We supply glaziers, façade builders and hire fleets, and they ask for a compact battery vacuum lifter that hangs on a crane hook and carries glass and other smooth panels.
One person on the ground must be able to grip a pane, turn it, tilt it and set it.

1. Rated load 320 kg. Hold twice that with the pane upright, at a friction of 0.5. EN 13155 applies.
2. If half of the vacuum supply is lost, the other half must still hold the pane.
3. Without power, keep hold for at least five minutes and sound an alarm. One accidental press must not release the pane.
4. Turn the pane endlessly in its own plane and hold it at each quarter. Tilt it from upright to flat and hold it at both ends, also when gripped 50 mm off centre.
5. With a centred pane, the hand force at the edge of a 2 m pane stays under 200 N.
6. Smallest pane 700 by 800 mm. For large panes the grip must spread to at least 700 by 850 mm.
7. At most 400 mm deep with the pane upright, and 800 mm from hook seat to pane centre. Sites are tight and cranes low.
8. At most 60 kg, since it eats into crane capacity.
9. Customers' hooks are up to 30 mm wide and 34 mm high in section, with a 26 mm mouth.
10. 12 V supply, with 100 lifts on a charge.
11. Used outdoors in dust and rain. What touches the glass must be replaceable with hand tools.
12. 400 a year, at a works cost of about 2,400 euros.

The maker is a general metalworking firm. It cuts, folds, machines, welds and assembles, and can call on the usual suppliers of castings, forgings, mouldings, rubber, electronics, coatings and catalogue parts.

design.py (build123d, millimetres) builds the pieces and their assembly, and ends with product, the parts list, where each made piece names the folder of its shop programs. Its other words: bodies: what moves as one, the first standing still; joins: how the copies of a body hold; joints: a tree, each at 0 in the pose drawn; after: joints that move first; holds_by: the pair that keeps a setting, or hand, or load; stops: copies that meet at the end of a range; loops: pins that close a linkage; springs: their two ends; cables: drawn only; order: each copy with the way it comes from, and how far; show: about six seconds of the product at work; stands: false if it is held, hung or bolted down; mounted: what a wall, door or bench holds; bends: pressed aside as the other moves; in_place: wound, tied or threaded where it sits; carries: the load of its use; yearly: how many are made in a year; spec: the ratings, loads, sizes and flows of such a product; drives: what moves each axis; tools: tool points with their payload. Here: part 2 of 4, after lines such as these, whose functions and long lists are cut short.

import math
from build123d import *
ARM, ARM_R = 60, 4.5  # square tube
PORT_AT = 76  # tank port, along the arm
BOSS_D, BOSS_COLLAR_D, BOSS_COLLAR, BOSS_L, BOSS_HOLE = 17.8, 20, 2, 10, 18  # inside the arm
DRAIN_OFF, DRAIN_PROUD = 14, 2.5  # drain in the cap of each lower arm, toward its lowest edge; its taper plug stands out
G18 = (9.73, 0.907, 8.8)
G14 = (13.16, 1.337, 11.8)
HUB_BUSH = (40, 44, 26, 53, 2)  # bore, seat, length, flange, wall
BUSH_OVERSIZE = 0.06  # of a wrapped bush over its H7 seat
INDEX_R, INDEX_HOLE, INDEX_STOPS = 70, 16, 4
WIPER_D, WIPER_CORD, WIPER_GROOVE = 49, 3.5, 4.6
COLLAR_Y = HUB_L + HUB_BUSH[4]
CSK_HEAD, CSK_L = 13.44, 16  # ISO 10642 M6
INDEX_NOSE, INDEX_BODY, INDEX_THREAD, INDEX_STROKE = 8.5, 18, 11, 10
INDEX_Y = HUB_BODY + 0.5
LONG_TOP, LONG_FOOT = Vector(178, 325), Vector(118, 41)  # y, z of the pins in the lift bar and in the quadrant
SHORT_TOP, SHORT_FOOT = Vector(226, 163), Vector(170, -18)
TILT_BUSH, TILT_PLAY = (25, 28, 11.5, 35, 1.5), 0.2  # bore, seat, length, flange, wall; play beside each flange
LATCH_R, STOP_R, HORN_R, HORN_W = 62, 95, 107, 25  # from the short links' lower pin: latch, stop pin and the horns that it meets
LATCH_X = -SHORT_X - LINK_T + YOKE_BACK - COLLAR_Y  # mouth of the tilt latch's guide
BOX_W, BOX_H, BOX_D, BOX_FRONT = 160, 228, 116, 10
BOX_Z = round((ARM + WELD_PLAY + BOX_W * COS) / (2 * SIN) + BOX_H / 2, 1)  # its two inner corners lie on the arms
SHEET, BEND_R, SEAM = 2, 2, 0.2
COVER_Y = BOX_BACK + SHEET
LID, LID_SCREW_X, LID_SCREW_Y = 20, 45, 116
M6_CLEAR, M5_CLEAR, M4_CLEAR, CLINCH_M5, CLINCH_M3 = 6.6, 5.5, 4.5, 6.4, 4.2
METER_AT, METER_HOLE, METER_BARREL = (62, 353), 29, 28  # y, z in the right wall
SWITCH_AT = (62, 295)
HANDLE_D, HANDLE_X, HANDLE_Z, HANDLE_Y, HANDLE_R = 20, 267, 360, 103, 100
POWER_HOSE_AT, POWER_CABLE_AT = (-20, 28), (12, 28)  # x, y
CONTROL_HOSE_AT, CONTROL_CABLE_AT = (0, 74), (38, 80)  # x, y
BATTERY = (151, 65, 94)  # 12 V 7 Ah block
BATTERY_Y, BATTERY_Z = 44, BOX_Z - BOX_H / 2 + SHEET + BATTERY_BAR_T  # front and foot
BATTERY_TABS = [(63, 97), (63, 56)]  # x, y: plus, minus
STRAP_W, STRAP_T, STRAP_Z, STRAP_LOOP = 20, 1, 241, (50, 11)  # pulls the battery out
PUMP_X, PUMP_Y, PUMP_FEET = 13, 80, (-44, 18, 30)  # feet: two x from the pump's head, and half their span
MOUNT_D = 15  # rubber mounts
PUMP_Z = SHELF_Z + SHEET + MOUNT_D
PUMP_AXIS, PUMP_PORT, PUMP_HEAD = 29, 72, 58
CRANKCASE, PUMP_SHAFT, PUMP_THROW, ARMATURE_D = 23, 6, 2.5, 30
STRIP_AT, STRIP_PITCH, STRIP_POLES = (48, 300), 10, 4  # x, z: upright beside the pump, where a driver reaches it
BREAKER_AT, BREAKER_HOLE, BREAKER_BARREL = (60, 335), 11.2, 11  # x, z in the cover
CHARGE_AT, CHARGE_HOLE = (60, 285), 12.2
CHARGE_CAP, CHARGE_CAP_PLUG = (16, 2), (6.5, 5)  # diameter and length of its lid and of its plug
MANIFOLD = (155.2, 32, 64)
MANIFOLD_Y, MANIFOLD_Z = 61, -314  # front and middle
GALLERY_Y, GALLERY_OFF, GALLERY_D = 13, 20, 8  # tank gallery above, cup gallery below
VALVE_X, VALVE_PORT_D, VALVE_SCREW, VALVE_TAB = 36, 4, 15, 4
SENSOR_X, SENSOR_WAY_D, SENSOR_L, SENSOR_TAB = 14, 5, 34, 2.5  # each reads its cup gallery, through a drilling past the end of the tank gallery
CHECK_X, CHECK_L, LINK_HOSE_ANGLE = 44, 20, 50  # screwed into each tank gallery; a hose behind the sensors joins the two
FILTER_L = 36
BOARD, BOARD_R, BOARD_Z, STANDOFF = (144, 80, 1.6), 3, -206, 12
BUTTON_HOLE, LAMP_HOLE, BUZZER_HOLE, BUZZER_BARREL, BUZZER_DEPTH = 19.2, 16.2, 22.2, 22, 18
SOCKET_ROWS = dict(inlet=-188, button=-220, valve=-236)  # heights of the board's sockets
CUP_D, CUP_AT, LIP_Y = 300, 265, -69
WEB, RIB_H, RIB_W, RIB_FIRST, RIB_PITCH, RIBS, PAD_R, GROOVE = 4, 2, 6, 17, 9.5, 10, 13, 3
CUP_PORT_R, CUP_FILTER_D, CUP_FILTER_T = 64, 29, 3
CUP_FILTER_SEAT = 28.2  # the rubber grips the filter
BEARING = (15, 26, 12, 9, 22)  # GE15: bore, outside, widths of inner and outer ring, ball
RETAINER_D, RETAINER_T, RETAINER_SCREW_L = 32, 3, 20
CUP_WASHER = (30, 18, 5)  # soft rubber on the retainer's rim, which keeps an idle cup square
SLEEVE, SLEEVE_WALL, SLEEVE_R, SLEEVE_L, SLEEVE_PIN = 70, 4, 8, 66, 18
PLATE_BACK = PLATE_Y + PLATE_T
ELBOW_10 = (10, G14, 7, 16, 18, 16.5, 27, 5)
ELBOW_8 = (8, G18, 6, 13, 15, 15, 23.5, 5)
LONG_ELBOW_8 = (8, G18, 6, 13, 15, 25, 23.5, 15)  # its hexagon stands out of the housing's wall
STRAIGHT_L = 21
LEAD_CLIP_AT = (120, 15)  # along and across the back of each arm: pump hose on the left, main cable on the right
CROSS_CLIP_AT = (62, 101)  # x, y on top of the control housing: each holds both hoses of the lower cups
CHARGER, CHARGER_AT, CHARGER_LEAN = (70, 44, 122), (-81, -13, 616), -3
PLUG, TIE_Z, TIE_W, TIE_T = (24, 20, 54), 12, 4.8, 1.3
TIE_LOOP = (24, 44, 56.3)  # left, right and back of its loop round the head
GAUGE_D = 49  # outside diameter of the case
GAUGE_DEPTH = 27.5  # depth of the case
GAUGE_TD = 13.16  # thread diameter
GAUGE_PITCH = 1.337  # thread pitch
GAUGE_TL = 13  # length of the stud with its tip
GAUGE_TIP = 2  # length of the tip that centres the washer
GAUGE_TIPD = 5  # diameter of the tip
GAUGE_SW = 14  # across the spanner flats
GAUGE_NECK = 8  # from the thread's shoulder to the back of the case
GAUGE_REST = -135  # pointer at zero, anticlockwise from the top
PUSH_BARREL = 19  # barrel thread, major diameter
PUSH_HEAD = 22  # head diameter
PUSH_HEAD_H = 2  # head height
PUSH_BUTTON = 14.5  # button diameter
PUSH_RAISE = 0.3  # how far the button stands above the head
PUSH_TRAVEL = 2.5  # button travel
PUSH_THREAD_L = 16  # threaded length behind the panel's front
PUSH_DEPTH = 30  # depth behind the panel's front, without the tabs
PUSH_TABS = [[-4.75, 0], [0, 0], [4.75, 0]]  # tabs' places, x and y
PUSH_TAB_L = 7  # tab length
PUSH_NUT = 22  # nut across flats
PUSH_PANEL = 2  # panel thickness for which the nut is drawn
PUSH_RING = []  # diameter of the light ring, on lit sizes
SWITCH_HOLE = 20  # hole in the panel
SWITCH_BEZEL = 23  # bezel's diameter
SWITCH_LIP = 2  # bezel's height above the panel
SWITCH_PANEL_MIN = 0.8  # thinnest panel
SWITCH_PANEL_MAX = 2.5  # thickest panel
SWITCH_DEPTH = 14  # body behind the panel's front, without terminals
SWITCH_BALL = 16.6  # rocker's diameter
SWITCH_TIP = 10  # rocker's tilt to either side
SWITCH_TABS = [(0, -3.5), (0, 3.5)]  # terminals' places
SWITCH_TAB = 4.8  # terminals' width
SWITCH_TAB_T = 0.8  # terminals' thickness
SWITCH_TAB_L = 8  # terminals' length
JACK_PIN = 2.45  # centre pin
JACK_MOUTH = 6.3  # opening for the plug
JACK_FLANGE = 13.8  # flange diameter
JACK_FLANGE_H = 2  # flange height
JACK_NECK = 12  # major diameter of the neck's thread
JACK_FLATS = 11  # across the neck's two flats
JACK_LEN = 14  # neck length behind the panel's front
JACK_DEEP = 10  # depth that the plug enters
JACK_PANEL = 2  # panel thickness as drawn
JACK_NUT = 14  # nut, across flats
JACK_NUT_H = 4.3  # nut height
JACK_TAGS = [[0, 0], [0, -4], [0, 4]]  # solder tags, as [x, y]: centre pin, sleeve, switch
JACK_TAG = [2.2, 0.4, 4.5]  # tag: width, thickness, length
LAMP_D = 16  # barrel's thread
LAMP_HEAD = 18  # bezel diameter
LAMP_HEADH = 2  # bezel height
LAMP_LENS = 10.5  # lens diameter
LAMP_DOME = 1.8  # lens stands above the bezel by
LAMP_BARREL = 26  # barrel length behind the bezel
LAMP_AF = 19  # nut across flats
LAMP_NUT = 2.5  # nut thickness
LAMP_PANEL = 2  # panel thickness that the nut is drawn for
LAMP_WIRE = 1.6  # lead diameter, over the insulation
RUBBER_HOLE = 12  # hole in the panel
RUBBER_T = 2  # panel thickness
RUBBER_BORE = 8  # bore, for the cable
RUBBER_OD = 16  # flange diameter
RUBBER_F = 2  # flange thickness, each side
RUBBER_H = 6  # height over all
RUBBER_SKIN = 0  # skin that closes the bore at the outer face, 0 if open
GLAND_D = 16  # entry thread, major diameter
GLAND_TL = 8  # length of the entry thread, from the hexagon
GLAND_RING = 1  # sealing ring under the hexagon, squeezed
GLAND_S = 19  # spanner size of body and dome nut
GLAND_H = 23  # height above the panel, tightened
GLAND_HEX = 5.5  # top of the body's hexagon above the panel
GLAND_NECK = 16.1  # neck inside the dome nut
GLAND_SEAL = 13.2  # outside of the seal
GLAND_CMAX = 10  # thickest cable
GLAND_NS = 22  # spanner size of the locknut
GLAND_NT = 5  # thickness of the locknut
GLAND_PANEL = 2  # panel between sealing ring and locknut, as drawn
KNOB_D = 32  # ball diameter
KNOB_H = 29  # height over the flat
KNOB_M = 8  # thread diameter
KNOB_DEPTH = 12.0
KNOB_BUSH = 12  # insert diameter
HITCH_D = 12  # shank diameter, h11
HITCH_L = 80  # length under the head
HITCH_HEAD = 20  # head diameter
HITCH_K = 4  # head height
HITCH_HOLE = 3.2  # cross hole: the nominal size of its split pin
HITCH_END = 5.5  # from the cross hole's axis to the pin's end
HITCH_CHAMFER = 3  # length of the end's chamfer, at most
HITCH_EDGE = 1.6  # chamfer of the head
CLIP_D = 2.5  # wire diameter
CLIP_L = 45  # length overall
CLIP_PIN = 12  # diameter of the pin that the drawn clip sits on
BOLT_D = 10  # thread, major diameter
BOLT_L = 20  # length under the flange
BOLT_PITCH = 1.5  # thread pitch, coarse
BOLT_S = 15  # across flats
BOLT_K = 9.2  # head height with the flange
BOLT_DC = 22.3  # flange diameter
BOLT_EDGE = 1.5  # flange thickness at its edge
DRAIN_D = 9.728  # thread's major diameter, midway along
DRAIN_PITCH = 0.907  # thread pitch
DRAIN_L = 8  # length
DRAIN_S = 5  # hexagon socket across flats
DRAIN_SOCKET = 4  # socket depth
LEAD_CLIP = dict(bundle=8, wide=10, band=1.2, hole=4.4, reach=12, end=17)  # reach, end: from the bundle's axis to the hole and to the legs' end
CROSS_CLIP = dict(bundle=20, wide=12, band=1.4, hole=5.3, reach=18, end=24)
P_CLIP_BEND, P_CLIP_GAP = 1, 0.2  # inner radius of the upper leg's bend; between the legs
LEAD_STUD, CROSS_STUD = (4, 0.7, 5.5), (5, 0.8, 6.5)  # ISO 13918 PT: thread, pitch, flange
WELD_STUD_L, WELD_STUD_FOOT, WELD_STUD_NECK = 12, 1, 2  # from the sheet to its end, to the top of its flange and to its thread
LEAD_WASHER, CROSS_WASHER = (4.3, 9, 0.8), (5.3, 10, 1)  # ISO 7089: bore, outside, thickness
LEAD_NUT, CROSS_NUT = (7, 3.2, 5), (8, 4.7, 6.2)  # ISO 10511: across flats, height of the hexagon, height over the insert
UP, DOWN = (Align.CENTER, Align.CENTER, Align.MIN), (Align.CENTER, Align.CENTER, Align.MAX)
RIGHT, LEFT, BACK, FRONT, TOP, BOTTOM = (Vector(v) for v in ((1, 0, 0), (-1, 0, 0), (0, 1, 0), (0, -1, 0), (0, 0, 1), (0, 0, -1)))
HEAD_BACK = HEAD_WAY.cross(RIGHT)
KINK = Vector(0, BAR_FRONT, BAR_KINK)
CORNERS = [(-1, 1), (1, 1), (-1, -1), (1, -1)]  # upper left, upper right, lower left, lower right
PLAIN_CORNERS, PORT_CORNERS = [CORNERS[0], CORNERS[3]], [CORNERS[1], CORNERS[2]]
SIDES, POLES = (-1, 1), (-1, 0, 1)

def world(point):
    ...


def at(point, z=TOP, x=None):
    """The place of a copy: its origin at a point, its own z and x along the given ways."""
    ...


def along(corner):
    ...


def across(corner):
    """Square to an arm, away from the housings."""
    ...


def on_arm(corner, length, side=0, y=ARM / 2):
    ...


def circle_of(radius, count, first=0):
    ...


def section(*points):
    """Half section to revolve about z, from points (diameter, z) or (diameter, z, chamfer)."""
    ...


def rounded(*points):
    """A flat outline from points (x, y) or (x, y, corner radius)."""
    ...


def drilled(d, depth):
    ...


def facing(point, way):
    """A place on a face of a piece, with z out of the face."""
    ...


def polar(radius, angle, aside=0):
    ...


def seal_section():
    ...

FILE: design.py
def make_cup_seal():
    """The ribs carry the pane; the grooves between them lead the air to the filter."""
    rim = RIB_FIRST + RIBS * RIB_PITCH
    middle = RIB_FIRST + RIBS / 2 * RIB_PITCH - (RIB_PITCH - RIB_W) / 2
    second = RIB_FIRST + (RIB_PITCH + RIB_W) / 2
    with BuildPart() as seal:
        revolve(seal_section(), Axis.Z)
        with BuildSketch(Plane.XY.offset(-WEB)):
            for k in reversed(range(RIBS)):
                Circle(RIB_FIRST + k * RIB_PITCH + RIB_W)
                Circle(RIB_FIRST + k * RIB_PITCH, mode=Mode.SUBTRACT)
            Circle(PAD_R)
            for inner, outer, first in ((0, rim, 0), (second, middle, 45), (middle, rim, 30), (middle, rim, 60)):
                with PolarLocations((inner + outer) / 2, 4, first):
                    Rectangle(outer - inner, GROOVE, mode=Mode.SUBTRACT)
            with Locations((CUP_PORT_R, 0)):
                Circle(CUP_FILTER_D / 2 + 1.5, mode=Mode.SUBTRACT)
        extrude(amount=-RIB_H)
        with Locations((CUP_PORT_R, 0)):
            Hole(CUP_FILTER_SEAT / 2)
    return seal.part


# ---------------------------------------------------------------- Bought parts


def flanged_bush(bore, seat, length, flange, wall):
    with BuildPart() as bush:
        revolve(section((bore, wall - length), (seat + BUSH_OVERSIZE, wall - length, 0.4), (seat + BUSH_OVERSIZE, 0), (flange, 0), (flange, wall), (bore, wall, wall / 2)), Axis.Z)
    return bush.part


def make_hub_bush():
    return flanged_bush(*HUB_BUSH)


def make_tilt_bush():
    return flanged_bush(*TILT_BUSH)


def make_bearing_inner_ring():
    with BuildPart() as ring:
        Sphere(BEARING[4] / 2)
        Cylinder(BEARING[1] / 2, BEARING[2], mode=Mode.INTERSECT)
        Hole(BEARING[0] / 2)
    return ring.part


def make_bearing_outer_ring():
    with BuildPart() as ring:
        Cylinder(BEARING[1] / 2, BEARING[3])
        chamfer(ring.edges().filter_by(GeomType.CIRCLE), 0.3)
        Sphere(BEARING[4] / 2 + 0.03, mode=Mode.SUBTRACT)
    return ring.part


def make_wiper_ring():
    with BuildPart() as ring:
        Torus((WIPER_D + WIPER_CORD) / 2, WIPER_CORD / 2)
    return ring.part


def make_cup_washer():
    with BuildPart() as washer:
        Cylinder(CUP_WASHER[0] / 2, CUP_WASHER[2], align=UP)
        Hole(CUP_WASHER[1] / 2)
    return washer.part


def make_cup_filter():
    with BuildPart() as disc:
        Cylinder(CUP_FILTER_D / 2, CUP_FILTER_T, align=DOWN)
    return disc.part


def hexagon(flats, height, z=0):
    """A hexagon that stands on the current part at z."""
    extrude(Plane.XY.offset(z) * Face(Wire.make_polygon(circle_of(flats / math.sqrt(3), 6))), height)


def screw(d, length, head, socket):
    """head: its half section above the shank; socket: width across flats and depth."""
    top = head[-1][1]
    with BuildPart() as part:
        revolve(section((0, -length), (d, -length, d / 10), *head, (0, top)), Axis.Z)
        with BuildSketch(Plane.XY.offset(top)):
            RegularPolygon(socket[0] / 2, 6, major_radius=False)
        extrude(amount=-socket[1], mode=Mode.SUBTRACT)
    return part.part


def cap_screw(d, length, head_d, key):
    return screw(d, length, [(d, 0), (head_d, 0), (head_d, d, d / 12)], (key, d * 0.55))


def button_screw(d, length, head_d, key):
    return screw(d, length, [(d, 0), (head_d, 0), (head_d, 0.08 * d), (0.9 * head_d, 0.22 * d), (0.7 * head_d, 0.42 * d), (0.42 * head_d, 0.55 * d)], (key, d * 0.4))


def sunk_screw(length):
    return screw(6, length, [(6, (6 - CSK_HEAD) / 2), (CSK_HEAD, 0)], (4, 2.5))


def make_countersunk_screw():
    return sunk_screw(CSK_L)


def make_retainer_screw():
    return sunk_screw(RETAINER_SCREW_L)


def make_socket_screw():
    return cap_screw(6, 14, 10, 5)


def make_valve_screw():
    return cap_screw(4, 25, 7, 3)


def make_housing_screw():
    return button_screw(5, 8, 9.5, 3)


def make_manifold_screw():
    return button_screw(5, 10, 9.5, 3)


def make_pump_screw():
    return button_screw(4, 6, 7.6, 2.5)


def make_mount_screw():
    return button_screw(4, 5, 7.6, 2.5)


def make_board_screw():
    return button_screw(3, 6, 5.7, 2)


def clinch_nut(d, shank, body):
    with BuildPart() as nut:
        revolve(section((d, -0.9), (shank, -0.9), (shank, 0), (body, 0), (body, 2), (d, 2)), Axis.Z)
    return nut.part


def make_clinch_nut_m5():
    return clinch_nut(5, CLINCH_M5, 8.7)


def standoff(length):
    with BuildPart() as post:
        Cylinder(CLINCH_M3 / 2, length, align=UP)
        Hole(1.5)
    return post.part


def make_board_standoff():
    return standoff(STANDOFF)


def make_strip_standoff():
    return standoff(6)


def push_in_socket(tube, body, reach):
    """The tube's socket with its release collar, along z."""
    return section((0, 0), (body, 0), (body, reach - 2.5, 0.6), (tube + 2, reach - 2.5), (tube + 2, reach - 1.4), (tube + 4, reach - 1.4), (tube + 4, reach), (0, reach))


def push_in_elbow(size, run=False):
    """The tube leaves along x; with run, a second tube leaves along z."""
    tube, thread, stud, flats, body, high, reach, neck = size
    with BuildPart() as elbow:
        revolve(section((0, -stud), (thread[0], -stud, 0.6), (thread[0], 0), (0, 0)), Axis.Z)
        hexagon(flats, neck)
        with Locations((0, 0, neck)):
            Cylinder(body / 2 - 0.5, high - neck + body / 2, align=UP)
        mouths = [Location((0, 0, high), (0, 90, 0)), *([Location((0, 0, high))] if run else [])]
        for mouth in mouths:
            revolve(mouth * push_in_socket(tube, body - 2, reach), Axis(mouth))
        with Locations((0, 0, high + 0.4 * tube)):
            drilled(0.7 * tube, high + stud + tube)
        for mouth in mouths:
            with Locations(mouth * Location((0, 0, reach))):
                drilled(tube + 0.2, reach - tube * 0.7)
                drilled(0.6 * tube, reach)
    return elbow.part


def make_cup_elbow():
    return push_in_elbow(ELBOW_10)


def make_tank_elbow():
    return push_in_elbow(LONG_ELBOW_8)


def make_pump_elbow():
    return push_in_elbow(ELBOW_8)


def make_pump_tee():
    return push_in_elbow(ELBOW_8, run=True)


def make_cup_tee():
    return push_in_elbow(ELBOW_10, run=True)


def make_straight_fitting():
    with BuildPart() as fitting:
        revolve(section((0, -6), (G18[0], -6, 0.6), (G18[0], 0), (0, 0)), Axis.Z)
        revolve(push_in_socket(8, 13.6, STRAIGHT_L), Axis.Z)
        hexagon(14, 5)
        with Locations((0, 0, STRAIGHT_L)):
            drilled(8.2, 18.5)
            drilled(6, STRAIGHT_L + 6)
    return fitting.part


def make_line_filter():
    """Air flows along -z; its element is left out"""
    with BuildPart() as body:
        revolve(section((0, -9), (G14[0], -9, 0.6), (G14[0], 0), (18, 0), (18, 4), (0, 4)), Axis.Z)
        hexagon(22, 8, 4)
        revolve(section((0, 12), (21, 12), (21, FILTER_L - 8), (0, FILTER_L - 8)), Axis.Z)
        hexagon(22, 8, FILTER_L - 8)
        with Locations((0, 0, FILTER_L)):
            drilled(G14[0], 9)
            drilled(8, FILTER_L + 9)
    return body.part


def make_check_valve():
    """Air flows along +z; its poppet is left out"""
    with BuildPart() as valve:
        revolve(section((0, -6), (G18[0], -6, 0.6), (G18[0], 0), (0, 0)), Axis.Z)
        hexagon(14, CHECK_L)
        with Locations((0, 0, CHECK_L)):
            drilled(G18[0], 8)
            drilled(4, CHECK_L + 6)
    return valve.part


def make_solenoid_valve():
    """Its foot lies on the manifold, with the two ports along y."""
    with BuildPart() as valve:
        with BuildSketch():
            RectangleRounded(20, 2 * GALLERY_OFF + 14, 3)
            RectangleRounded(2 * VALVE_SCREW + 9, 14, 4)
        extrude(amount=16)
        with Locations((0, 0, 16)):
            Box(22, 28, 24, align=UP)
        with Locations((0, 0, 40)):
            Cylinder(5, 4, align=UP)  # vent with its silencer
        with Locations(*[(pole * VALVE_TAB, 14, 32) for pole in POLES]):  # grip winding, common, release winding
            Box(2.8, 5, 0.8, align=(Align.CENTER, Align.MIN, Align.CENTER))
        with Locations(*[(side * VALVE_SCREW, 0) for side in SIDES]):
            Hole(2.2)
        with Locations(*[(0, side * GALLERY_OFF, 10) for side in SIDES]):
            drilled(VALVE_PORT_D, 10)
        with Locations((0, 0, 8)):
            Cylinder(1.5, 2 * GALLERY_OFF, rotation=(90, 0, 0), mode=Mode.SUBTRACT)
    return valve.part


def make_vacuum_sensor():
    """A sealed cell with three pins on top: supply, signal, ground."""
    with BuildPart() as sensor:
        revolve(section((0, -6), (G18[0], -6, 0.6), (G18[0], 0), (0, 0)), Axis.Z)
        hexagon(19, 8)
        revolve(section((0, 8), (18, 8), (18, 24, 1), (12, 24), (12, SENSOR_L - 4), (0, SENSOR_L - 4)), Axis.Z)
        with Locations(*[(pole * SENSOR_TAB, 0, SENSOR_L - 4) for pole in POLES]):
            Box(1.5, 0.8, 4, align=UP)
        with Locations(facing((0, 0, -6), BOTTOM)):
            drilled(4, 10)
    return sensor.part


def make_pump_body():
    """Foot, crankcase and diaphragm head; the inlet faces -x."""
    near, far, span = PUMP_FEET
    with BuildPart() as pump:
        with BuildSketch():
            with Locations(((near + far) / 2, 0)):
                RectangleRounded(far - near + 14, 2 * span + 14, 5)
            with Locations(*[(x, side * span) for x in (near, far) for side in SIDES]):
                Circle(2.25, mode=Mode.SUBTRACT)
        extrude(amount=2.5)
        with Locations((-5, 0, 2.5)):
            Box(36, 44, 50, align=UP)
        revolve(section((0, 52.5), (44, 52.5), (PUMP_HEAD - 2, 58), (PUMP_HEAD - 2, 64), (PUMP_HEAD, 64), (PUMP_HEAD, 80, 2), (0, 80)), Axis.Z)
        with Locations(*[(x, y, 60) for x, y in circle_of(29, 4, 45)]):  # four head screws in their ears
            Cylinder(5, 18, align=UP)
            Cylinder(3.2, 21, align=UP)
        with Locations(facing((-CRANKCASE, 0, PUMP_AXIS), LEFT)):
            drilled(34, CRANKCASE + 9)
        with Locations(facing((-PUMP_HEAD / 2 - 10, 0, PUMP_PORT), LEFT)):
            Cylinder(6, 14, align=DOWN)
            drilled(8.2, 12)
        with Locations(facing((PUMP_HEAD / 2 + 3, 0, PUMP_PORT), RIGHT)):  # exhaust
            Cylinder(5, 6, align=DOWN)
            drilled(5, 5)
    return pump.part


def make_pump_motor():
    with BuildPart() as motor:
        revolve(section((0, 0), (44, 0), (44, 48, 1.5), (14, 48), (14, 52, 1), (0, 52)), Axis.Z)
        revolve(section((0, 0), (PUMP_SHAFT + 0.06, 0), (PUMP_SHAFT + 0.06, 5), (ARMATURE_D + 1, 5), (ARMATURE_D + 1, 45), (PUMP_SHAFT + 0.06, 45), (PUMP_SHAFT + 0.06, 50.5), (0, 50.5)), Axis.Z, mode=Mode.SUBTRACT)
        with Locations((0, 0, 41)):  # cooling slots at the brushes
            Box(10, 44, 5, mode=Mode.SUBTRACT)
        with Locations(*[(0, side * 14, 48) for side in SIDES]):
            Box(4.8, 0.8, 5, align=UP)
    return motor.part


def make_pump_rotor():
    """Armature, commutator and shaft, with the eccentric that works the diaphragm."""
    with BuildPart() as rotor:
        revolve(section((0, -CRANKCASE - 5), (PUMP_SHAFT, -CRANKCASE - 5), (PUMP_SHAFT, 6), (ARMATURE_D, 6, 3), (ARMATURE_D, 36, 3), (12, 36), (12, 44), (PUMP_SHAFT, 44), (PUMP_SHAFT, 50), (0, 50)), Axis.Z)
        with Locations((PUMP_THROW, 0, -CRANKCASE)):
            Cylinder(12, 8)
    return rotor.part


def make_pump_mount():
    with BuildPart() as mount:
        revolve(section((0, 4.5), (4, 4.5), (4, 0), (MOUNT_D, 0), (MOUNT_D, MOUNT_D), (4, MOUNT_D), (4, MOUNT_D - 4.5), (0, MOUNT_D - 4.5)), Axis.Z)
    return mount.part


def make_battery():
    with BuildPart() as battery:
        with BuildSketch():
            RectangleRounded(*BATTERY[:2], 3)
        extrude(amount=BATTERY[2])
        with Locations(*[(x, y - BATTERY_Y - BATTERY[1] / 2, BATTERY[2]) for x, y in BATTERY_TABS]):
            Box(6.3, 0.8, 6, align=UP)
    return battery.part


def make_battery_strap():
    """Closed round the battery, with room for a finger behind it."""
    x, y, (wide, slack) = BATTERY[0] / 2, BATTERY[1] / 2, STRAP_LOOP
    inside = rounded((-x, -y, 3), (x, -y, 3), (x, y, 3), (wide / 2, y + slack, 20), (-wide / 2, y + slack, 20), (-x, y, 3))
    with BuildPart() as strap:
        extrude(Face(inside.outer_wire().offset_2d(STRAP_T), [inside.outer_wire()]), STRAP_W / 2, both=True)
    return strap.part


def make_terminal_strip():
    with BuildPart() as strip:
        Box(STRIP_PITCH * (STRIP_POLES + 2), 18, 2.5, align=UP)
        Box(STRIP_PITCH * STRIP_POLES, 18, 14, align=UP)
        with GridLocations(STRIP_PITCH * (STRIP_POLES + 1), 1, 2, 1):
            Hole(1.7)
        with Locations((0, 0, 14)):
            with GridLocations(STRIP_PITCH, 9, STRIP_POLES, 2):
                drilled(5, 2)
    return strip.part


def panel_part(head, head_high, barrel, depth):
    """A part that stands in a panel whose front is z = 0, with two tabs behind."""
    with BuildPart() as part:
        revolve(section((0, -depth), (barrel, -depth), (barrel, 0), (head, 0), (head, head_high, 0.8), (0.7 * head, head_high), (0.7 * head, head_high - 0.4), (0.64 * head, head_high - 0.4), (0.64 * head, head_high + 0.5, 0.3), (0, head_high + 0.5)), Axis.Z)
        with Locations(*[(side * 3, 0, -depth) for side in SIDES]):
            Box(2.8, 0.8, 6, align=DOWN)
    return part.part


def panel_nut(barrel, flats):
    with BuildPart() as nut:
        hexagon(flats, 3, -SHEET - 3)
        Hole(barrel / 2)
    return nut.part


def make_battery_meter():
    return panel_part(37, 7.5, METER_BARREL, 20)


def make_meter_nut():
    return panel_nut(METER_BARREL, 32)


def make_breaker():
    return panel_part(14, 7, BREAKER_BARREL, 24)


def make_breaker_nut():
    return panel_nut(BREAKER_BARREL, 14)


def make_buzzer():
    return panel_part(27, 2.5, BUZZER_BARREL, BUZZER_DEPTH)


def make_buzzer_nut():
    return panel_nut(BUZZER_BARREL, 26)


def make_charge_cap():
    (lid, thick), (plug, deep) = CHARGE_CAP, CHARGE_CAP_PLUG
    with BuildPart() as cap:
        revolve(section((0, 0), (3, 0), (3, -deep), (plug, -deep, 0.5), (plug, 0), (lid, 0), (lid, thick, 0.6), (0, thick)), Axis.Z)
    return cap.part


def make_charger():
    with BuildPart() as charger:
        Box(*CHARGER)
        fillet(charger.edges(), 7)
    return charger.part


def make_charger_plug():
    with BuildPart() as plug:
        Box(*PLUG, align=(Align.MIN, Align.MIN, Align.CENTER))
        fillet(plug.edges(), 4)
    return plug.part


def charger_place():
    return at(CHARGER_AT) * Rot(0, CHARGER_LEAN, 0)


def plug_place():
    return charger_place() * Pos(CHARGER[0] / 2, -CHARGER[1] / 2, TIE_Z)


def head_place():
    return at(KINK, HEAD_BACK, LEFT)


def make_cable_tie():
    """Drawn tight round the charger, its plug and the left side of the head."""
    x, y, (left, right, back) = CHARGER[0] / 2, CHARGER[1] / 2, TIE_LOOP
    inside = rounded((-x, -y, 7), (x + PLUG[0], -y, 4), (x + PLUG[0], PLUG[1] - y, 4), (right, back, 5), (left, back, 5), (-x, y, 7))
    with BuildPart() as tie:
        extrude(Face(inside.outer_wire().offset_2d(TIE_T), [inside.outer_wire()]), TIE_W / 2, both=True)
    return tie.part


# ---------------------------------------------------------------- Catalogue units


def make_gauge_stem():
    down, up = (Align.CENTER, Align.CENTER, Align.MAX), (Align.CENTER, Align.CENTER, Align.MIN)
    with BuildPart() as stem:
        Box(GAUGE_SW, GAUGE_SW, GAUGE_NECK, align=up)  # the spanner flats
        Cylinder(GAUGE_TD / 2, GAUGE_TL - GAUGE_TIP, align=down)
        chamfer(stem.edges().group_by(Axis.Z)[0], GAUGE_PITCH / 2)
        Cylinder(GAUGE_TIPD / 2, GAUGE_TL, align=down)
        Cylinder(GAUGE_TIPD / 4, GAUGE_TL + 2, align=down, mode=Mode.SUBTRACT)
    return stem.part


def make_gauge_case():
    up = (Align.CENTER, Align.CENTER, Align.MIN)
    with BuildPart() as case:
        with Locations((0, 0, GAUGE_NECK)):
            Cylinder(GAUGE_D / 2 - 1, GAUGE_DEPTH, align=up)
        fillet(case.edges().group_by(Axis.Z)[0], 2)
        with Locations((0, 0, GAUGE_NECK + GAUGE_DEPTH - 6)):
            Cylinder(GAUGE_D / 2, 6, align=up)  # the ring that holds the window
        fillet(case.edges().group_by(Axis.Z)[-1], 0.9)
        with Locations((0, 0, GAUGE_NECK + GAUGE_DEPTH - 5)):
            Cylinder(GAUGE_D / 2 - 2.5, 5, align=up, mode=Mode.SUBTRACT)
    return case.part


def make_gauge_dial():
    with BuildPart() as dial:
        with BuildSketch(Plane.XY.offset(GAUGE_NECK + GAUGE_DEPTH - 5)):
            Circle(GAUGE_D / 2 - 2.6)
            with PolarLocations(GAUGE_D * 0.385, 51, -45, 270, endpoint=True):
                Rectangle(GAUGE_D * 0.03, GAUGE_D * 0.005, mode=Mode.SUBTRACT)
            with PolarLocations(GAUGE_D * 0.37, 11, -45, 270, endpoint=True):
                Rectangle(GAUGE_D * 0.06, GAUGE_D * 0.012, mode=Mode.SUBTRACT)
        extrude(amount=0.5)
    return dial.part


def make_gauge_pointer():
    with BuildPart() as pointer:
        with BuildSketch(Plane.XY.offset(GAUGE_NECK + GAUGE_DEPTH - 4.3)):
            Circle(GAUGE_D * 0.05)
            with Locations(Location((0, 0, 0), (0, 0, GAUGE_REST))):
                Polygon((-GAUGE_D * 0.025, -GAUGE_D * 0.13), (GAUGE_D * 0.025, -GAUGE_D * 0.13), (GAUGE_D * 0.004, GAUGE_D * 0.36), (-GAUGE_D * 0.004, GAUGE_D * 0.36), align=None)
        extrude(amount=0.5)
    return pointer.part


def make_push_body():
    with BuildPart() as body:
        with Locations((0, 0, PUSH_HEAD_H / 2)):
            Cylinder(PUSH_HEAD / 2, PUSH_HEAD_H)
        chamfer(body.edges().sort_by(Axis.Z)[-1], 0.8)
        with Locations((0, 0, -PUSH_THREAD_L / 2)):
            Cylinder(PUSH_BARREL / 2, PUSH_THREAD_L)
        with Locations((0, 0, -PUSH_DEPTH / 2)):
            Cylinder(PUSH_BARREL / 2 - 1, PUSH_DEPTH)  # plastic switch block
        with Locations(*[(x, y, -PUSH_DEPTH - PUSH_TAB_L / 2) for x, y in PUSH_TABS]):
            Box(0.5, 2.2 if PUSH_BARREL < 14 else 2.8, PUSH_TAB_L)
        with Locations(*[Location((x, y, -PUSH_DEPTH - PUSH_TAB_L + 2), (0, 90, 0)) for x, y in PUSH_TABS]):
            Cylinder(0.6, 1, mode=Mode.SUBTRACT)
        for ring in PUSH_RING:  # light ring round the button
            with Locations((0, 0, PUSH_HEAD_H)):
                Cylinder(ring / 2, 0.5, mode=Mode.SUBTRACT)
        with Locations((0, 0, PUSH_HEAD_H - 2.6 - PUSH_TRAVEL)):
            Cylinder(PUSH_BUTTON / 2 + 0.1, 9, align=(Align.CENTER, Align.CENTER, Align.MIN), mode=Mode.SUBTRACT)
    return body.part


def make_push_button():
    with BuildPart() as button:
        with Locations((0, 0, PUSH_HEAD_H - 2.5)):
            Cylinder(PUSH_BUTTON / 2, 2.5 + PUSH_RAISE, align=(Align.CENTER, Align.CENTER, Align.MIN))
        fillet(button.edges().sort_by(Axis.Z)[-1], 0.25)
    return button.part


def make_push_nut():
    with BuildPart() as nut:
        with BuildSketch(Plane.XY.offset(-PUSH_PANEL)):
            RegularPolygon(PUSH_NUT / 2, 6, major_radius=False)
            Circle(PUSH_BARREL / 2 + 0.04, mode=Mode.SUBTRACT)
        extrude(amount=-3)
    return nut.part


def make_switch_body():
    r, down = SWITCH_HOLE / 2 - 0.15, (Align.CENTER, Align.CENTER, Align.MAX)
    with BuildPart() as body:
        Cylinder(SWITCH_BEZEL / 2, SWITCH_LIP, align=(Align.CENTER, Align.CENTER, Align.MIN))
        fillet(body.edges().group_by(Axis.Z)[-1], SWITCH_LIP / 2)
        Cylinder(r, SWITCH_DEPTH, align=down)
        with BuildSketch(Plane.XZ):
            for s in (-1, 1):
                with BuildLine():
                    Polyline((s * (r - 1), -SWITCH_PANEL_MIN), (s * (r + 0.15), -SWITCH_PANEL_MIN), (s * (r + 0.9), -SWITCH_PANEL_MAX - 0.4), (s * (r - 0.2), -SWITCH_DEPTH + 1), (s * (r - 1), -SWITCH_DEPTH + 1), close=True)
                make_face()
        extrude(amount=2.5, both=True)  # sprung wings: their slope grips the hole's back edge at any panel thickness
        Sphere(SWITCH_BALL / 2 + 0.2, mode=Mode.SUBTRACT)  # the seat that the rocker tips in
        with Locations(*[(x, y, 0.5 - SWITCH_DEPTH) for x, y in SWITCH_TABS]):
            Box(SWITCH_TAB, SWITCH_TAB_T, SWITCH_TAB_L + 0.5, align=down)
        with Locations(*[Location((x, y, 3 - SWITCH_DEPTH - SWITCH_TAB_L), (90, 0, 0)) for x, y in SWITCH_TABS]):
            Cylinder(SWITCH_TAB / 6, 2, mode=Mode.SUBTRACT)
    return body.part


def make_switch_rocker():
    r, up = SWITCH_BALL / 2, SWITCH_LIP - 0.2
    with BuildPart() as rocker:
        with Locations(Location((0, 0, 0), (SWITCH_TIP, 0, 0))):
            Sphere(r)  # a ball cut to a rocker, so that it tips in its seat without a gap
            with Locations((0, 0, -r / 2)):
                Box(2 * r, 2 * r, r, align=(Align.CENTER, Align.CENTER, Align.MAX), mode=Mode.SUBTRACT)
            for side, align in ((1, Align.MIN), (-1, Align.MAX)):
                with Locations(Location((0, 0, up), (side * SWITCH_TIP, 0, 0))):
                    Box(3 * r, 3 * r, 2 * r, align=(Align.CENTER, align, Align.MIN), mode=Mode.SUBTRACT)
            with Locations(Location((0, 0, up), (SWITCH_TIP, 0, 0))):
                with Locations((0, r / 2, 0)):
                    Box(r / 12, r / 3, 0.4, mode=Mode.SUBTRACT)  # I
            with Locations(Location((0, 0, up), (-SWITCH_TIP, 0, 0))):
                with Locations((0, -r / 2, 0)):
                    Torus(r / 6, r / 24, mode=Mode.SUBTRACT)  # O
    return rocker.part


def make_jack_body():
    with BuildPart() as body:
        Cylinder(JACK_NECK / 2, JACK_LEN, align=(Align.CENTER, Align.CENTER, Align.MAX))
        Box(JACK_NECK, JACK_FLATS, 2 * JACK_LEN, mode=Mode.INTERSECT)  # two flats keep it from turning
        Cylinder(JACK_FLANGE / 2, JACK_FLANGE_H, align=(Align.CENTER, Align.CENTER, Align.MIN))
        chamfer(body.edges().group_by(Axis.Z)[-1], 0.5)
        with Locations((0, 0, JACK_FLANGE_H)):
            Cylinder(JACK_MOUTH / 2, JACK_DEEP, align=(Align.CENTER, Align.CENTER, Align.MAX), mode=Mode.SUBTRACT)
    return body.part


def make_jack_metal():
    wide, thick, long = JACK_TAG
    with BuildPart() as metal:
        with Locations((0, 0, JACK_FLANGE_H - JACK_DEEP)):
            Cylinder(JACK_PIN / 2, JACK_DEEP - 1, align=(Align.CENTER, Align.CENTER, Align.MIN))
        fillet(metal.edges().group_by(Axis.Z)[-1], 0.3 * JACK_PIN)
        for x, y in JACK_TAGS:
            with Locations((x, y, -JACK_LEN - long / 2)):
                Box(wide, thick, long)
            with Locations(Location((x, y, -JACK_LEN - 0.65 * long), (90, 0, 0))):
                Cylinder(0.28 * wide, 2, mode=Mode.SUBTRACT)  # wire eye
    return metal.part


def make_jack_nut():
    with BuildPart() as nut:
        with BuildSketch(Plane.XY.offset(-JACK_PANEL)):
            RegularPolygon(JACK_NUT / 2, 6, major_radius=False, rotation=30)
            Circle(JACK_NECK / 2 + 0.02, mode=Mode.SUBTRACT)
        extrude(amount=-JACK_NUT_H)
    return nut.part


def make_lamp_bezel():
    with BuildPart() as bezel:
        Cylinder(LAMP_HEAD / 2, LAMP_HEADH, align=(Align.CENTER, Align.CENTER, Align.MIN))
        chamfer(bezel.edges().group_by(Axis.Z)[-1], 0.35 * LAMP_HEADH)
        Cylinder(LAMP_D / 2, LAMP_BARREL, align=(Align.CENTER, Align.CENTER, Align.MAX))
        chamfer(bezel.edges().group_by(Axis.Z)[0], 0.4)
        with Locations((0, 0, LAMP_HEADH)):
            Cylinder(LAMP_LENS / 2, LAMP_HEADH + 2, align=(Align.CENTER, Align.CENTER, Align.MAX), mode=Mode.SUBTRACT)
    return bezel.part


def make_lamp_lens():
    with BuildPart() as lens:
        with Locations((0, 0, -2)):
            Cylinder(LAMP_LENS / 2 - 0.03, LAMP_HEADH + LAMP_DOME + 2, align=(Align.CENTER, Align.CENTER, Align.MIN))
        fillet(lens.edges().group_by(Axis.Z)[-1], 0.95 * LAMP_DOME)
    return lens.part


def make_lamp_nut():
    with BuildPart() as nut:
        with BuildSketch(Plane.XY.offset(-LAMP_PANEL - LAMP_NUT)):
            RegularPolygon(LAMP_AF / 2, 6, major_radius=False)
            Circle(LAMP_D / 2 + 0.03, mode=Mode.SUBTRACT)
        extrude(amount=LAMP_NUT)
    return nut.part


def make_lamp_leads():
    with BuildPart() as leads:
        with Locations((-LAMP_D / 5, 0, -LAMP_BARREL), (LAMP_D / 5, 0, -LAMP_BARREL)):
            Cylinder(LAMP_WIRE / 2, 15, align=(Align.CENTER, Align.CENTER, Align.MAX))
    return leads.part


def make_rubber_grommet():
    with BuildPart() as grommet:
        with Locations((0, 0, RUBBER_F / 2), (0, 0, -RUBBER_T - RUBBER_F / 2)):
            Cylinder(RUBBER_OD / 2, RUBBER_F)
        fillet(grommet.edges(), 0.4 * RUBBER_F)
        with Locations((0, 0, -RUBBER_T / 2)):
            Cylinder(RUBBER_HOLE / 2, RUBBER_T)  # the groove that the panel sits in
        with Locations((0, 0, RUBBER_F - RUBBER_SKIN)):
            Cylinder(RUBBER_BORE / 2, RUBBER_H - RUBBER_SKIN, align=(Align.CENTER, Align.CENTER, Align.MAX), mode=Mode.SUBTRACT)
        rims = grommet.edges().filter_by(GeomType.CIRCLE).filter_by(lambda e: abs(e.radius - RUBBER_BORE / 2) < 0.01).sort_by(Axis.Z)
        fillet(rims[:1] if RUBBER_SKIN else rims, 0.2 * RUBBER_F)
    return grommet.part


def gland_helper(s, z, h):
    with BuildPart() as hexagon:
        with Locations((0, 0, z)):
            Cylinder(0.578 * s, h, align=(Align.CENTER, Align.CENTER, Align.MIN))
        chamfer(hexagon.faces().sort_by(Axis.Z)[-1].edges(), 0.05 * s)
        with BuildSketch(Plane.XY.offset(z)):
            RegularPolygon(s / 2, 6, major_radius=False)
        extrude(amount=h, mode=Mode.INTERSECT)
    return hexagon.part


def make_gland_body():
    r, top, end = GLAND_D / 2, 0.66 * GLAND_H, GLAND_RING - GLAND_TL
    with BuildPart() as body:
        add(gland_helper(GLAND_S, GLAND_RING, GLAND_HEX - GLAND_RING))
        with BuildSketch(Plane.XZ):  # entry thread below, neck for the dome nut above
            Polygon((0, end), (r - 0.7, end), (r, end + 0.7), (r, GLAND_RING + 0.5), (GLAND_NECK / 2, GLAND_RING + 0.5), (GLAND_NECK / 2, top), (0, top), align=None)
        revolve(axis=Axis.Z)
        with BuildSketch(Plane.XZ):  # cable bore, and the pocket of the seal
            Polygon((0, -GLAND_TL - 1), (GLAND_CMAX / 2 + 0.4, -GLAND_TL - 1), (GLAND_CMAX / 2 + 0.4, GLAND_HEX), (GLAND_SEAL / 2, GLAND_HEX), (GLAND_SEAL / 2, top + 1), (0, top + 1), align=None)
        revolve(axis=Axis.Z, mode=Mode.SUBTRACT)
    return body.part


def make_gland_seal():
    with BuildPart() as seal:
        with BuildSketch(Plane.XZ):
            Polygon((GLAND_CMAX / 2, GLAND_HEX), (GLAND_SEAL / 2 - 0.05, GLAND_HEX), (GLAND_SEAL / 2 - 0.05, 0.7 * GLAND_H), (GLAND_CMAX / 2 + 0.6, 0.93 * GLAND_H), (GLAND_CMAX / 2, 0.93 * GLAND_H), align=None)
        revolve(axis=Axis.Z)
        with BuildSketch():  # the sealing ring under the hexagon
            Circle(GLAND_S / 2)
            Circle(GLAND_D / 2 + 0.1, mode=Mode.SUBTRACT)
        extrude(amount=GLAND_RING)
    return seal.part


def make_gland_dome_nut():
    low, mouth = GLAND_HEX + 1, GLAND_CMAX / 2 + 0.7
    with BuildPart() as nut:
        add(gland_helper(GLAND_S, low, 0.64 * GLAND_H - low))
        with BuildSketch(Plane.XZ):  # the rounded dome
            with BuildLine():
                Polyline((0, low), (0.48 * GLAND_S, low), (0.48 * GLAND_S, 0.7 * GLAND_H))
                RadiusArc((0.48 * GLAND_S, 0.7 * GLAND_H), (mouth + 0.5, GLAND_H), -0.42 * GLAND_S)
                Polyline((mouth + 0.5, GLAND_H), (0, GLAND_H), (0, low))
            make_face()
        revolve(axis=Axis.Z)
        with BuildSketch(Plane.XZ):  # thread, then the cone that squeezes the seal
            Polygon((0, low - 1), (GLAND_NECK / 2 + 0.05, low - 1), (GLAND_NECK / 2 + 0.05, 0.67 * GLAND_H), (GLAND_SEAL / 2, 0.7 * GLAND_H + 0.1), (mouth, 0.93 * GLAND_H), (mouth, GLAND_H + 1), (0, GLAND_H + 1), align=None)
        revolve(axis=Axis.Z, mode=Mode.SUBTRACT)
    return nut.part


def make_gland_locknut():
    with BuildPart() as nut:
        add(gland_helper(GLAND_NS, GLAND_PANEL, GLAND_NT), rotation=(180, 0, 0))
        Cylinder(GLAND_D / 2 + 0.05, 4 * GLAND_H, mode=Mode.SUBTRACT)
    return nut.part

def make_knob_insert():
    low = Align.CENTER, Align.CENTER, Align.MIN
    with BuildPart() as insert:
        Cylinder(KNOB_BUSH / 2, KNOB_DEPTH + 1.5, align=low)
        Cylinder(KNOB_M / 2, KNOB_DEPTH, align=low, mode=Mode.SUBTRACT)
        chamfer(insert.edges().group_by(Axis.Z)[0].sort_by(SortBy.RADIUS)[0], 0.08 * KNOB_M)
    return insert.part


def make_knob_ball():
    low = Align.CENTER, Align.CENTER, Align.MIN
    with BuildPart() as ball:
        with Locations((0, 0, KNOB_H - KNOB_D / 2)):
            Sphere(KNOB_D / 2)
        with Locations((0, 0, -KNOB_D)):
            Cylinder(KNOB_D, KNOB_D, align=low, mode=Mode.SUBTRACT)  # the flat
        Cylinder(KNOB_BUSH / 2, KNOB_DEPTH + 1.5, align=low, mode=Mode.SUBTRACT)
    return ball.part


def make_hitch_pin():
    with BuildPart() as pin:
        Cylinder(HITCH_D / 2, HITCH_L, align=(Align.CENTER, Align.CENTER, Align.MAX))
        end = pin.faces().sort_by(Axis.Z)[0]
        chamfer(end.edges(), 0.4 * HITCH_CHAMFER, HITCH_CHAMFER, reference=end)
        Cylinder(HITCH_HEAD / 2, HITCH_K, align=(Align.CENTER, Align.CENTER, Align.MIN))
        chamfer(pin.faces().sort_by(Axis.Z)[-1].edges(), HITCH_EDGE)
        with Locations(Location((0, 0, HITCH_END - HITCH_L), (90, 0, 0))):
            Cylinder(HITCH_HOLE / 2, 2 * HITCH_D, mode=Mode.SUBTRACT)
    return pin.part


def make_hitch_clip():
    grip = (CLIP_PIN + CLIP_D) / 2 + 0.05  # the wire's middle, round the pin
    loop, bend = 2.4 * CLIP_D, 2 * CLIP_D
    # the bends before and behind the pin have their centres at (-x, y) and (x, y); the loop's is at (back, loop)
    y = 3.2 * CLIP_D
    x = math.sqrt((grip + bend) ** 2 - y ** 2)
    back = -x - math.sqrt((bend + loop) ** 2 - (y - loop) ** 2)
    f, g = loop / (loop + bend), grip / (grip + bend)
    tip = CLIP_L + back - loop - CLIP_D / 2
    with BuildPart() as clip:
        with BuildLine() as wire:
            Line((tip, 0), (back, 0))
            a = TangentArc((back, 0), (back + f * (-x - back), loop + f * (y - loop)), tangent=(-1, 0))
            b = TangentArc(a @ 1, (-g * x, g * y), tangent=a % 1)
            c = TangentArc(b @ 1, (g * x, g * y), tangent=b % 1)
            TangentArc(c @ 1, (x + 0.77 * bend, y - 0.64 * bend), tangent=c % 1)  # the lip
        with BuildSketch(Plane((tip, 0, 0), z_dir=(-1, 0, 0))):
            Circle(CLIP_D / 2)
        sweep(path=wire.line)
        chamfer(clip.faces().filter_by(Plane.YZ).sort_by(Axis.X)[-1].edges(), 0.2 * CLIP_D)
    return clip.part


def make_link_bolt():
    with BuildPart() as bolt:
        with BuildSketch():
            RegularPolygon(BOLT_S / 2, 6, major_radius=False)
        extrude(amount=BOLT_K)
        Cone(0.475 * BOLT_S + 1.732 * BOLT_K, 0.475 * BOLT_S, BOLT_K, align=UP, mode=Mode.INTERSECT)  # takes the top corners off
        Cylinder(BOLT_DC / 2, BOLT_EDGE, align=UP)
        with Locations((0, 0, BOLT_EDGE)):
            Cone(BOLT_DC / 2, BOLT_S / 2, 0.22 * (BOLT_DC - BOLT_S), align=UP)  # the flange slopes up to the flats
        with Locations((0, 0, BOLT_PITCH - BOLT_L)):
            Cylinder(BOLT_D / 2, BOLT_L - BOLT_PITCH, align=UP)
        with Locations((0, 0, -BOLT_L)):
            Cone(BOLT_D / 2 - 0.7 * BOLT_PITCH, BOLT_D / 2, BOLT_PITCH, align=UP)
    return bolt.part


def make_drain_plug():
    with BuildPart() as plug:
        with Locations((0, 0, -DRAIN_L / 2)):  # the thread tapers 1:16
            Cone(DRAIN_D / 2 - DRAIN_L / 64, DRAIN_D / 2 + DRAIN_L / 64, DRAIN_L)
        chamfer(plug.edges().group_by(Axis.Z)[0] + plug.edges().group_by(Axis.Z)[-1], 0.6 * DRAIN_PITCH)
        with BuildSketch():
            RegularPolygon(DRAIN_S / 2, 6, major_radius=False)
        extrude(amount=-DRAIN_SOCKET, mode=Mode.SUBTRACT)
    return plug.part


def p_clip(bundle, wide, band, hole, reach, end):
    """Drawn closed; its origin lies under the hole, and the bundle runs along y."""
    loop, bend = (bundle + band) / 2, P_CLIP_BEND + band / 2  # to the middle of the band
    axis, upper = loop + band / 2, 1.5 * band + P_CLIP_GAP
    fall = math.degrees(math.asin((axis - upper - bend) / (loop + bend)))
    knee, tip = (loop + bend) * math.cos(math.radians(fall)) - reach, end - reach
    with BuildPart() as clip:
        with BuildLine(Plane.XZ) as path:
            Line((tip, band / 2), (-reach, band / 2))
            CenterArc((-reach, axis), loop, -90, -270 - fall)
            CenterArc((knee, upper + bend), bend, 180 - fall, 90 + fall)
            Line((knee, upper), (tip, upper))
        with BuildSketch(Plane((tip, 0, band / 2), x_dir=BACK, z_dir=LEFT)):
            Rectangle(wide, band)
        sweep(path=path.line)
        Hole(hole / 2)
        fillet(clip.edges().filter_by(Axis.Z).group_by(Axis.X)[-1], 0.4 * wide)
    return clip.part


def make_lead_clip():
    return p_clip(**LEAD_CLIP)


def make_cross_clip():
    return p_clip(**CROSS_CLIP)


def weld_stud(d, pitch, flange):
    neck = d - 0.66 * pitch
    with BuildPart() as stud:
        revolve(section((0, 0), (flange, 0), (flange, WELD_STUD_FOOT, 0.25), (neck, WELD_STUD_FOOT), (neck, WELD_STUD_NECK), (d, WELD_STUD_NECK), (d, WELD_STUD_L, 0.6 * pitch), (0, WELD_STUD_L)), Axis.Z)
    return stud.part


def make_lead_clip_stud():
    return weld_stud(*LEAD_STUD)


def make_cross_clip_stud():
    return weld_stud(*CROSS_STUD)


def plain_washer(bore, outside, thick):
    with BuildPart() as washer:
        Cylinder(outside / 2, thick, align=UP)
        Hole(bore / 2)
    return washer.part


def make_lead_clip_washer():
    return plain_washer(*LEAD_WASHER)


def make_cross_clip_washer():
    return plain_washer(*CROSS_WASHER)


def lock_nut(d, flats, hexagon_high, high):
    with BuildPart() as nut:
        hexagon(flats, hexagon_high)
        revolve(section((0, 0), (0.94 * flats, 0), (0.94 * flats, high, 0.5), (0, high)), Axis.Z)
        Hole(d / 2)
    return nut.part


def make_lead_clip_nut():
    return lock_nut(LEAD_STUD[0], *LEAD_NUT)


def make_cross_clip_nut():
    return lock_nut(CROSS_STUD[0], *CROSS_NUT)


# ---------------------------------------------------------------- Places, hoses and wires

GALLERY_LINE, MANIFOLD_END, MANIFOLD_TOP = MANIFOLD_Y + GALLERY_Y, MANIFOLD[0] / 2, MANIFOLD_Z + MANIFOLD[2] / 2
TANK_LEVEL, CUP_LEVEL = MANIFOLD_Z + GALLERY_OFF, MANIFOLD_Z - GALLERY_OFF
BOARD_Y, SHELF_Y = BOX_FRONT + STANDOFF, BOX_FRONT + SHEET
BOARD_TOP, STRIP_Y = BOARD_Y + BOARD[2], SHELF_Y + 6
MOTOR_AT = Vector(PUMP_X - CRANKCASE, PUMP_Y, PUMP_Z + PUMP_AXIS)
LID_SCREWS = [(x * LID_SCREW_X, box * BOX_Z, end) for box in (1, -1) for end in (1, -1) for x in SIDES]
CLIP_SIDE = SLEEVE / 2 - HITCH_L + HITCH_END
CHECK_TOP = MANIFOLD_TOP + CHECK_L
PUMP_INLET = Vector(-CHECK_X, GALLERY_LINE, CHECK_TOP + ELBOW_8[5] + ELBOW_8[6])
SHORT_WAY = (SHORT_TOP - SHORT_FOOT).normalized()
LATCH_AT, STOP_AT = (SHORT_FOOT + SHORT_WAY * radius for radius in (LATCH_R, STOP_R))
SHORT_PINS, LONG_PINS = (SHORT_TOP, SHORT_FOOT, STOP_AT), (LONG_TOP, LONG_FOOT)
LATCHES = [(Vector(INDEX_R, COLLAR_Y, 0), BACK), (Vector(LATCH_X, LATCH_AT.X, LATCH_AT.Y), LEFT)]  # rotation, tilt: the guide's mouth, and the way of the pull
INDEX_OUT = INDEX_Y - COLLAR_Y  # the pin's tip, from the guide's mouth
INDEX_SEAT = INDEX_OUT + INDEX_NOSE + INDEX_BODY


def beside(x, place):
    """A point of the linkage, so far from the middle."""
    return Vector(x, place.X, place.Y)


def drain_place(corner, length):
    return at(on_arm(corner, length, -DRAIN_OFF), along(corner), BACK)


def link_hose_way(side):
    return polar(1, 90 + side * (90 - LINK_HOSE_ANGLE))


def link_hose_mouth(side, further=0):
    return Vector(side * CHECK_X, GALLERY_LINE, CHECK_TOP + ELBOW_8[5]) + link_hose_way(side) * (ELBOW_8[6] + further)


def elbow_way(corner):
    return across(corner) if corner[1] > 0 else along(corner)


def elbow_mouth(corner, further=0):
    return on_arm(corner, CUP_AT, CUP_PORT_R, PLATE_BACK + ELBOW_10[5]) + elbow_way(corner) * (ELBOW_10[6] + further)


def clip_axis(clip):
    """Height of the bundle over the face that carries the stud."""
    return WELD_STUD_FOOT + clip["band"] + clip["bundle"] / 2


def clip_top(clip):
    """Height of the upper leg, on which the washer lies."""
    return WELD_STUD_FOOT + 2 * clip["band"] + P_CLIP_GAP


def in_lead_clip(corner, further):
    return on_arm(corner, LEAD_CLIP_AT[0], LEAD_CLIP_AT[1] + further, ARM + clip_axis(LEAD_CLIP))


def run(d, finish, corners, body="frame", last=None):
    """A hose or wire along straight runs, with each corner as round as they allow, up to six diameters; last: the body that carries its end."""
    corners = [Vector(c) for c in corners]
    legs = [b - a for a, b in zip(corners, corners[1:])]
    slopes = [0, *[math.tan(math.radians(a.get_angle(b)) / 2) for a, b in zip(legs, legs[1:])], 0]
    room = [0.98 * leg.length / (a + b or 1) for leg, a, b in zip(legs, slopes, slopes[1:])]
    points = [(corners[0], legs[0])]
    for k in range(1, len(legs)):
        reach = slopes[k] * min(room[k - 1], room[k], 6 * d)
        points += [(corners[k] - legs[k - 1].normalized() * reach, legs[k - 1]), (corners[k] + legs[k].normalized() * reach, legs[k])]
    points = [p for p, q in zip(points, [*points[1:], (corners[-1], 0)]) if (q[0] - p[0]).length > d / 2 or p is points[0]] + [(corners[-1], legs[-1])]
    bodies = [body] * (len(points) - 1) + [last or body]
    return {"d": d, "finish": finish, "through": [[b, [round(v, 2) for v in world(p)], [round(v, 4) for v in way.normalized()]] for b, (p, way) in zip(bodies, points)]}


def cup_hoses():
    """Each tee feeds the upper cup of its own side and the lower cup of the other; for the outer cup places, the elbows are swivelled toward the hub."""
    tee, (high, reach) = MANIFOLD_END + FILTER_L, ELBOW_10[5:7]
    loops = {-1: [(-196, 74, CUP_LEVEL), (-135, 88, -124), (-238, 68, -203), (-297, 80, -169), (-280, 127, -139)],
             1: [(200, 74, CUP_LEVEL), (217, 118, -264), (158, 114, -128), (170, 48, -70), (254, 56, -158), (298, 92, -190), (276, 130, -160)]}
    hoses, clipped, level = [], CROSS_CLIP_AT[0] + CROSS_CLIP["wide"] / 2, BOX_H / 2 - BOX_Z + clip_axis(CROSS_CLIP)
    for side in SIDES:
        upper, lower, behind = (side, 1), (-side, -1), CROSS_CLIP_AT[1] + side * ELBOW_10[0] / 2
        up_the_handle = [(side * HANDLE_X, HANDLE_Y + 18, -80), (side * HANDLE_X, HANDLE_Y + 18, 40), (side * (HANDLE_X + 32), HANDLE_Y + 18, 133)]
        hoses.append(run(10, "#95adc5 plastic", [(side * (tee + high + reach), GALLERY_LINE, CUP_LEVEL), *loops[side], *up_the_handle, elbow_mouth(upper, 50), elbow_mouth(upper)], last=f"cup {CORNERS.index(upper) + 1}"))
        over_the_housing = [(side * (tee + high), GALLERY_LINE, CUP_LEVEL + reach), (side * (tee + high), GALLERY_LINE, -280), (side * 116, behind, -215),
                            *[(side * x, behind, level) for x in (114, clipped, -clipped, -124)], (-side * 150, behind, -240)]
        round_the_arm = [on_arm(lower, 335, CUP_PORT_R, 98), elbow_mouth(lower, 43), elbow_mouth(lower)]
        hoses.append(run(10, "#95adc5 plastic", over_the_housing + round_the_arm, last=f"cup {CORNERS.index(lower) + 1}"))
    return hoses


def tank_hoses():
    hoses = []
    for corner in PORT_CORNERS:
        side, mouth = corner[0], on_arm(corner, PORT_AT, ARM / 2 + BOSS_COLLAR + STRAIGHT_L)
        bend, x = mouth + across(corner) * 32, side * (MANIFOLD_END + LONG_ELBOW_8[5])
        hoses.append(run(8, "black plastic", [mouth, bend, (bend.X, 88, bend.Z), (side * 93, 80, -100), (x, GALLERY_LINE, -200), (x, GALLERY_LINE, TANK_LEVEL + LONG_ELBOW_8[6])]))
    return hoses


def round_the_hub(side, leaves, enters, drop):
    """From the power housing, through the clips on two arms and clear of the yoke, to the control housing."""
    stations = (-20, -LEAD_CLIP["wide"] / 2, LEAD_CLIP["wide"] / 2, 21)
    upper, lower = ([in_lead_clip((side, end), further) for further in stations] for end in (1, -1))
    return [(*leaves, drop), (leaves[0] + side * 15, 84, drop), *upper, *lower[::-1], (*enters, -drop)]


def pump_hose():
    port, (x, y) = PUMP_Z + PUMP_PORT, POWER_HOSE_AT
    inside = [(PUMP_X - PUMP_HEAD / 2 - 10, PUMP_Y, port), (-57, PUMP_Y, port), (-57, y, port), (-57, y, 250), (x, y, 195)]
    return run(8, "black plastic", [*inside, *round_the_hub(-1, POWER_HOSE_AT, CONTROL_HOSE_AT, 114), (*CONTROL_HOSE_AT, -176), PUMP_INLET + TOP * 15, PUMP_INLET])


def link_hose():
    """From the pump's tee on the left check valve to the elbow on the right one."""
    return run(8, "black plastic", [link_hose_mouth(-1), link_hose_mouth(-1, CHECK_X / link_hose_way(-1).X - ELBOW_8[6]), link_hose_mouth(1)])


def main_cable():
    mouth, row = BOX_Z - BOX_H / 2 - GLAND_H, SOCKET_ROWS["inlet"]
    strip = [(STRIP_AT[0] - 9, POWER_CABLE_AT[1], STRIP_AT[1]), (*POWER_CABLE_AT, STRIP_AT[1])]
    between = [(*POWER_CABLE_AT, mouth), *round_the_hub(1, POWER_CABLE_AT, CONTROL_CABLE_AT, 105), (*CONTROL_CABLE_AT, -mouth), (*CONTROL_CABLE_AT, -mouth - GLAND_H - GLAND_TL)]
    return run(8, "black rubber", [*strip, *between, (*CONTROL_CABLE_AT, row), (CONTROL_CABLE_AT[0], BOARD_TOP, row)])


def power_wires():
    """Those that end on the cover have a loop, so that it can be swung aside."""
    minus, plus, pump_minus, pump_plus = (STRIP_AT[1] + STRIP_PITCH * (k - 1.5) for k in range(STRIP_POLES))
    x, y, thin = STRIP_AT[0] + 9, STRIP_Y + 5, STRIP_Y + 11
    battery_plus, battery_minus = (Vector(*tab, BATTERY_Z + BATTERY[2] + 6) for tab in BATTERY_TABS)
    breaker_in, breaker_out = (Vector(BREAKER_AT[0] + k, COVER_Y - 30, BREAKER_AT[1]) for k in (-3, 3))
    charge_plus, charge_minus = (Vector(CHARGE_AT[0], COVER_Y - JACK_LEN - JACK_TAG[2], CHARGE_AT[1] + k) for _, k in JACK_TAGS[:2])
    switch_in, switch_out = (Vector(BOX_W / 2 - SWITCH_DEPTH - SWITCH_TAB_L, SWITCH_AT[0], SWITCH_AT[1] - k) for _, k in SWITCH_TABS)
    meter_plus, meter_minus = (Vector(BOX_W / 2 - 26, METER_AT[0] + k, METER_AT[1]) for k in (-3, 3))
    motor_plus, motor_minus = (MOTOR_AT + (-53, k, 0) for k in (-14, 14))
    red, black = "red plastic", "black plastic"
    return [run(2.4, red, [battery_plus, battery_plus + TOP * 12, (74, 117, 268), (74, 117, 220), (60, 117, 220), (60, 117, 268), (47, 110, 277), (47, 104, 305), (48, 84, 318), breaker_in + FRONT * 14, breaker_in]),
            run(2.4, red, [breaker_out, breaker_out + FRONT * 16, (72, 84, 315), (72, 88, 271), (48, 84, 271), switch_in + LEFT * 12, switch_in]),
            run(2.4, red, [switch_out, switch_out + LEFT * 12, (46, 43, plus - 3), (75, 43, plus), (75, y, plus), (x, y, plus)]),
            run(2.4, black, [battery_minus, battery_minus + TOP * 14, (70, 42, 274), (70, y, minus), (x, y, minus)]),
            run(2.4, red, [motor_plus, motor_plus + LEFT * 10, (-73, 40, 330), (-73, y, 366), (68, y, 366), (68, y, pump_plus), (x, y, pump_plus)]),
            run(2.4, black, [motor_minus, motor_minus + LEFT * 10, (-73, 68, 335), (-73, y, 375), (74, y, 375), (74, y, pump_minus), (x, y, pump_minus)]),
            run(1.6, red, [meter_plus, meter_plus + LEFT * 8, (48, 42, 345), (63, thin, 335), (63, thin, plus), (x, thin, plus)]),
            run(1.6, black, [meter_minus, meter_minus + LEFT * 8, (46, 62, 369), (52, 38, 368), (67, thin + 2, 345), (67, thin + 2, minus), (x, thin, minus)]),
            run(1.6, red, [charge_plus, charge_plus + FRONT * 11, (73, 101, 300), breaker_out + (10, 3, 0), breaker_out + (1.4, 3, 0)]),
            run(1.6, black, [charge_minus, charge_minus + FRONT * 8, (76, 100, 277), (76, 70, 262), (76, 18, 262), battery_minus + (0, -38, -3), battery_minus + (0, -0.4, -3)])]
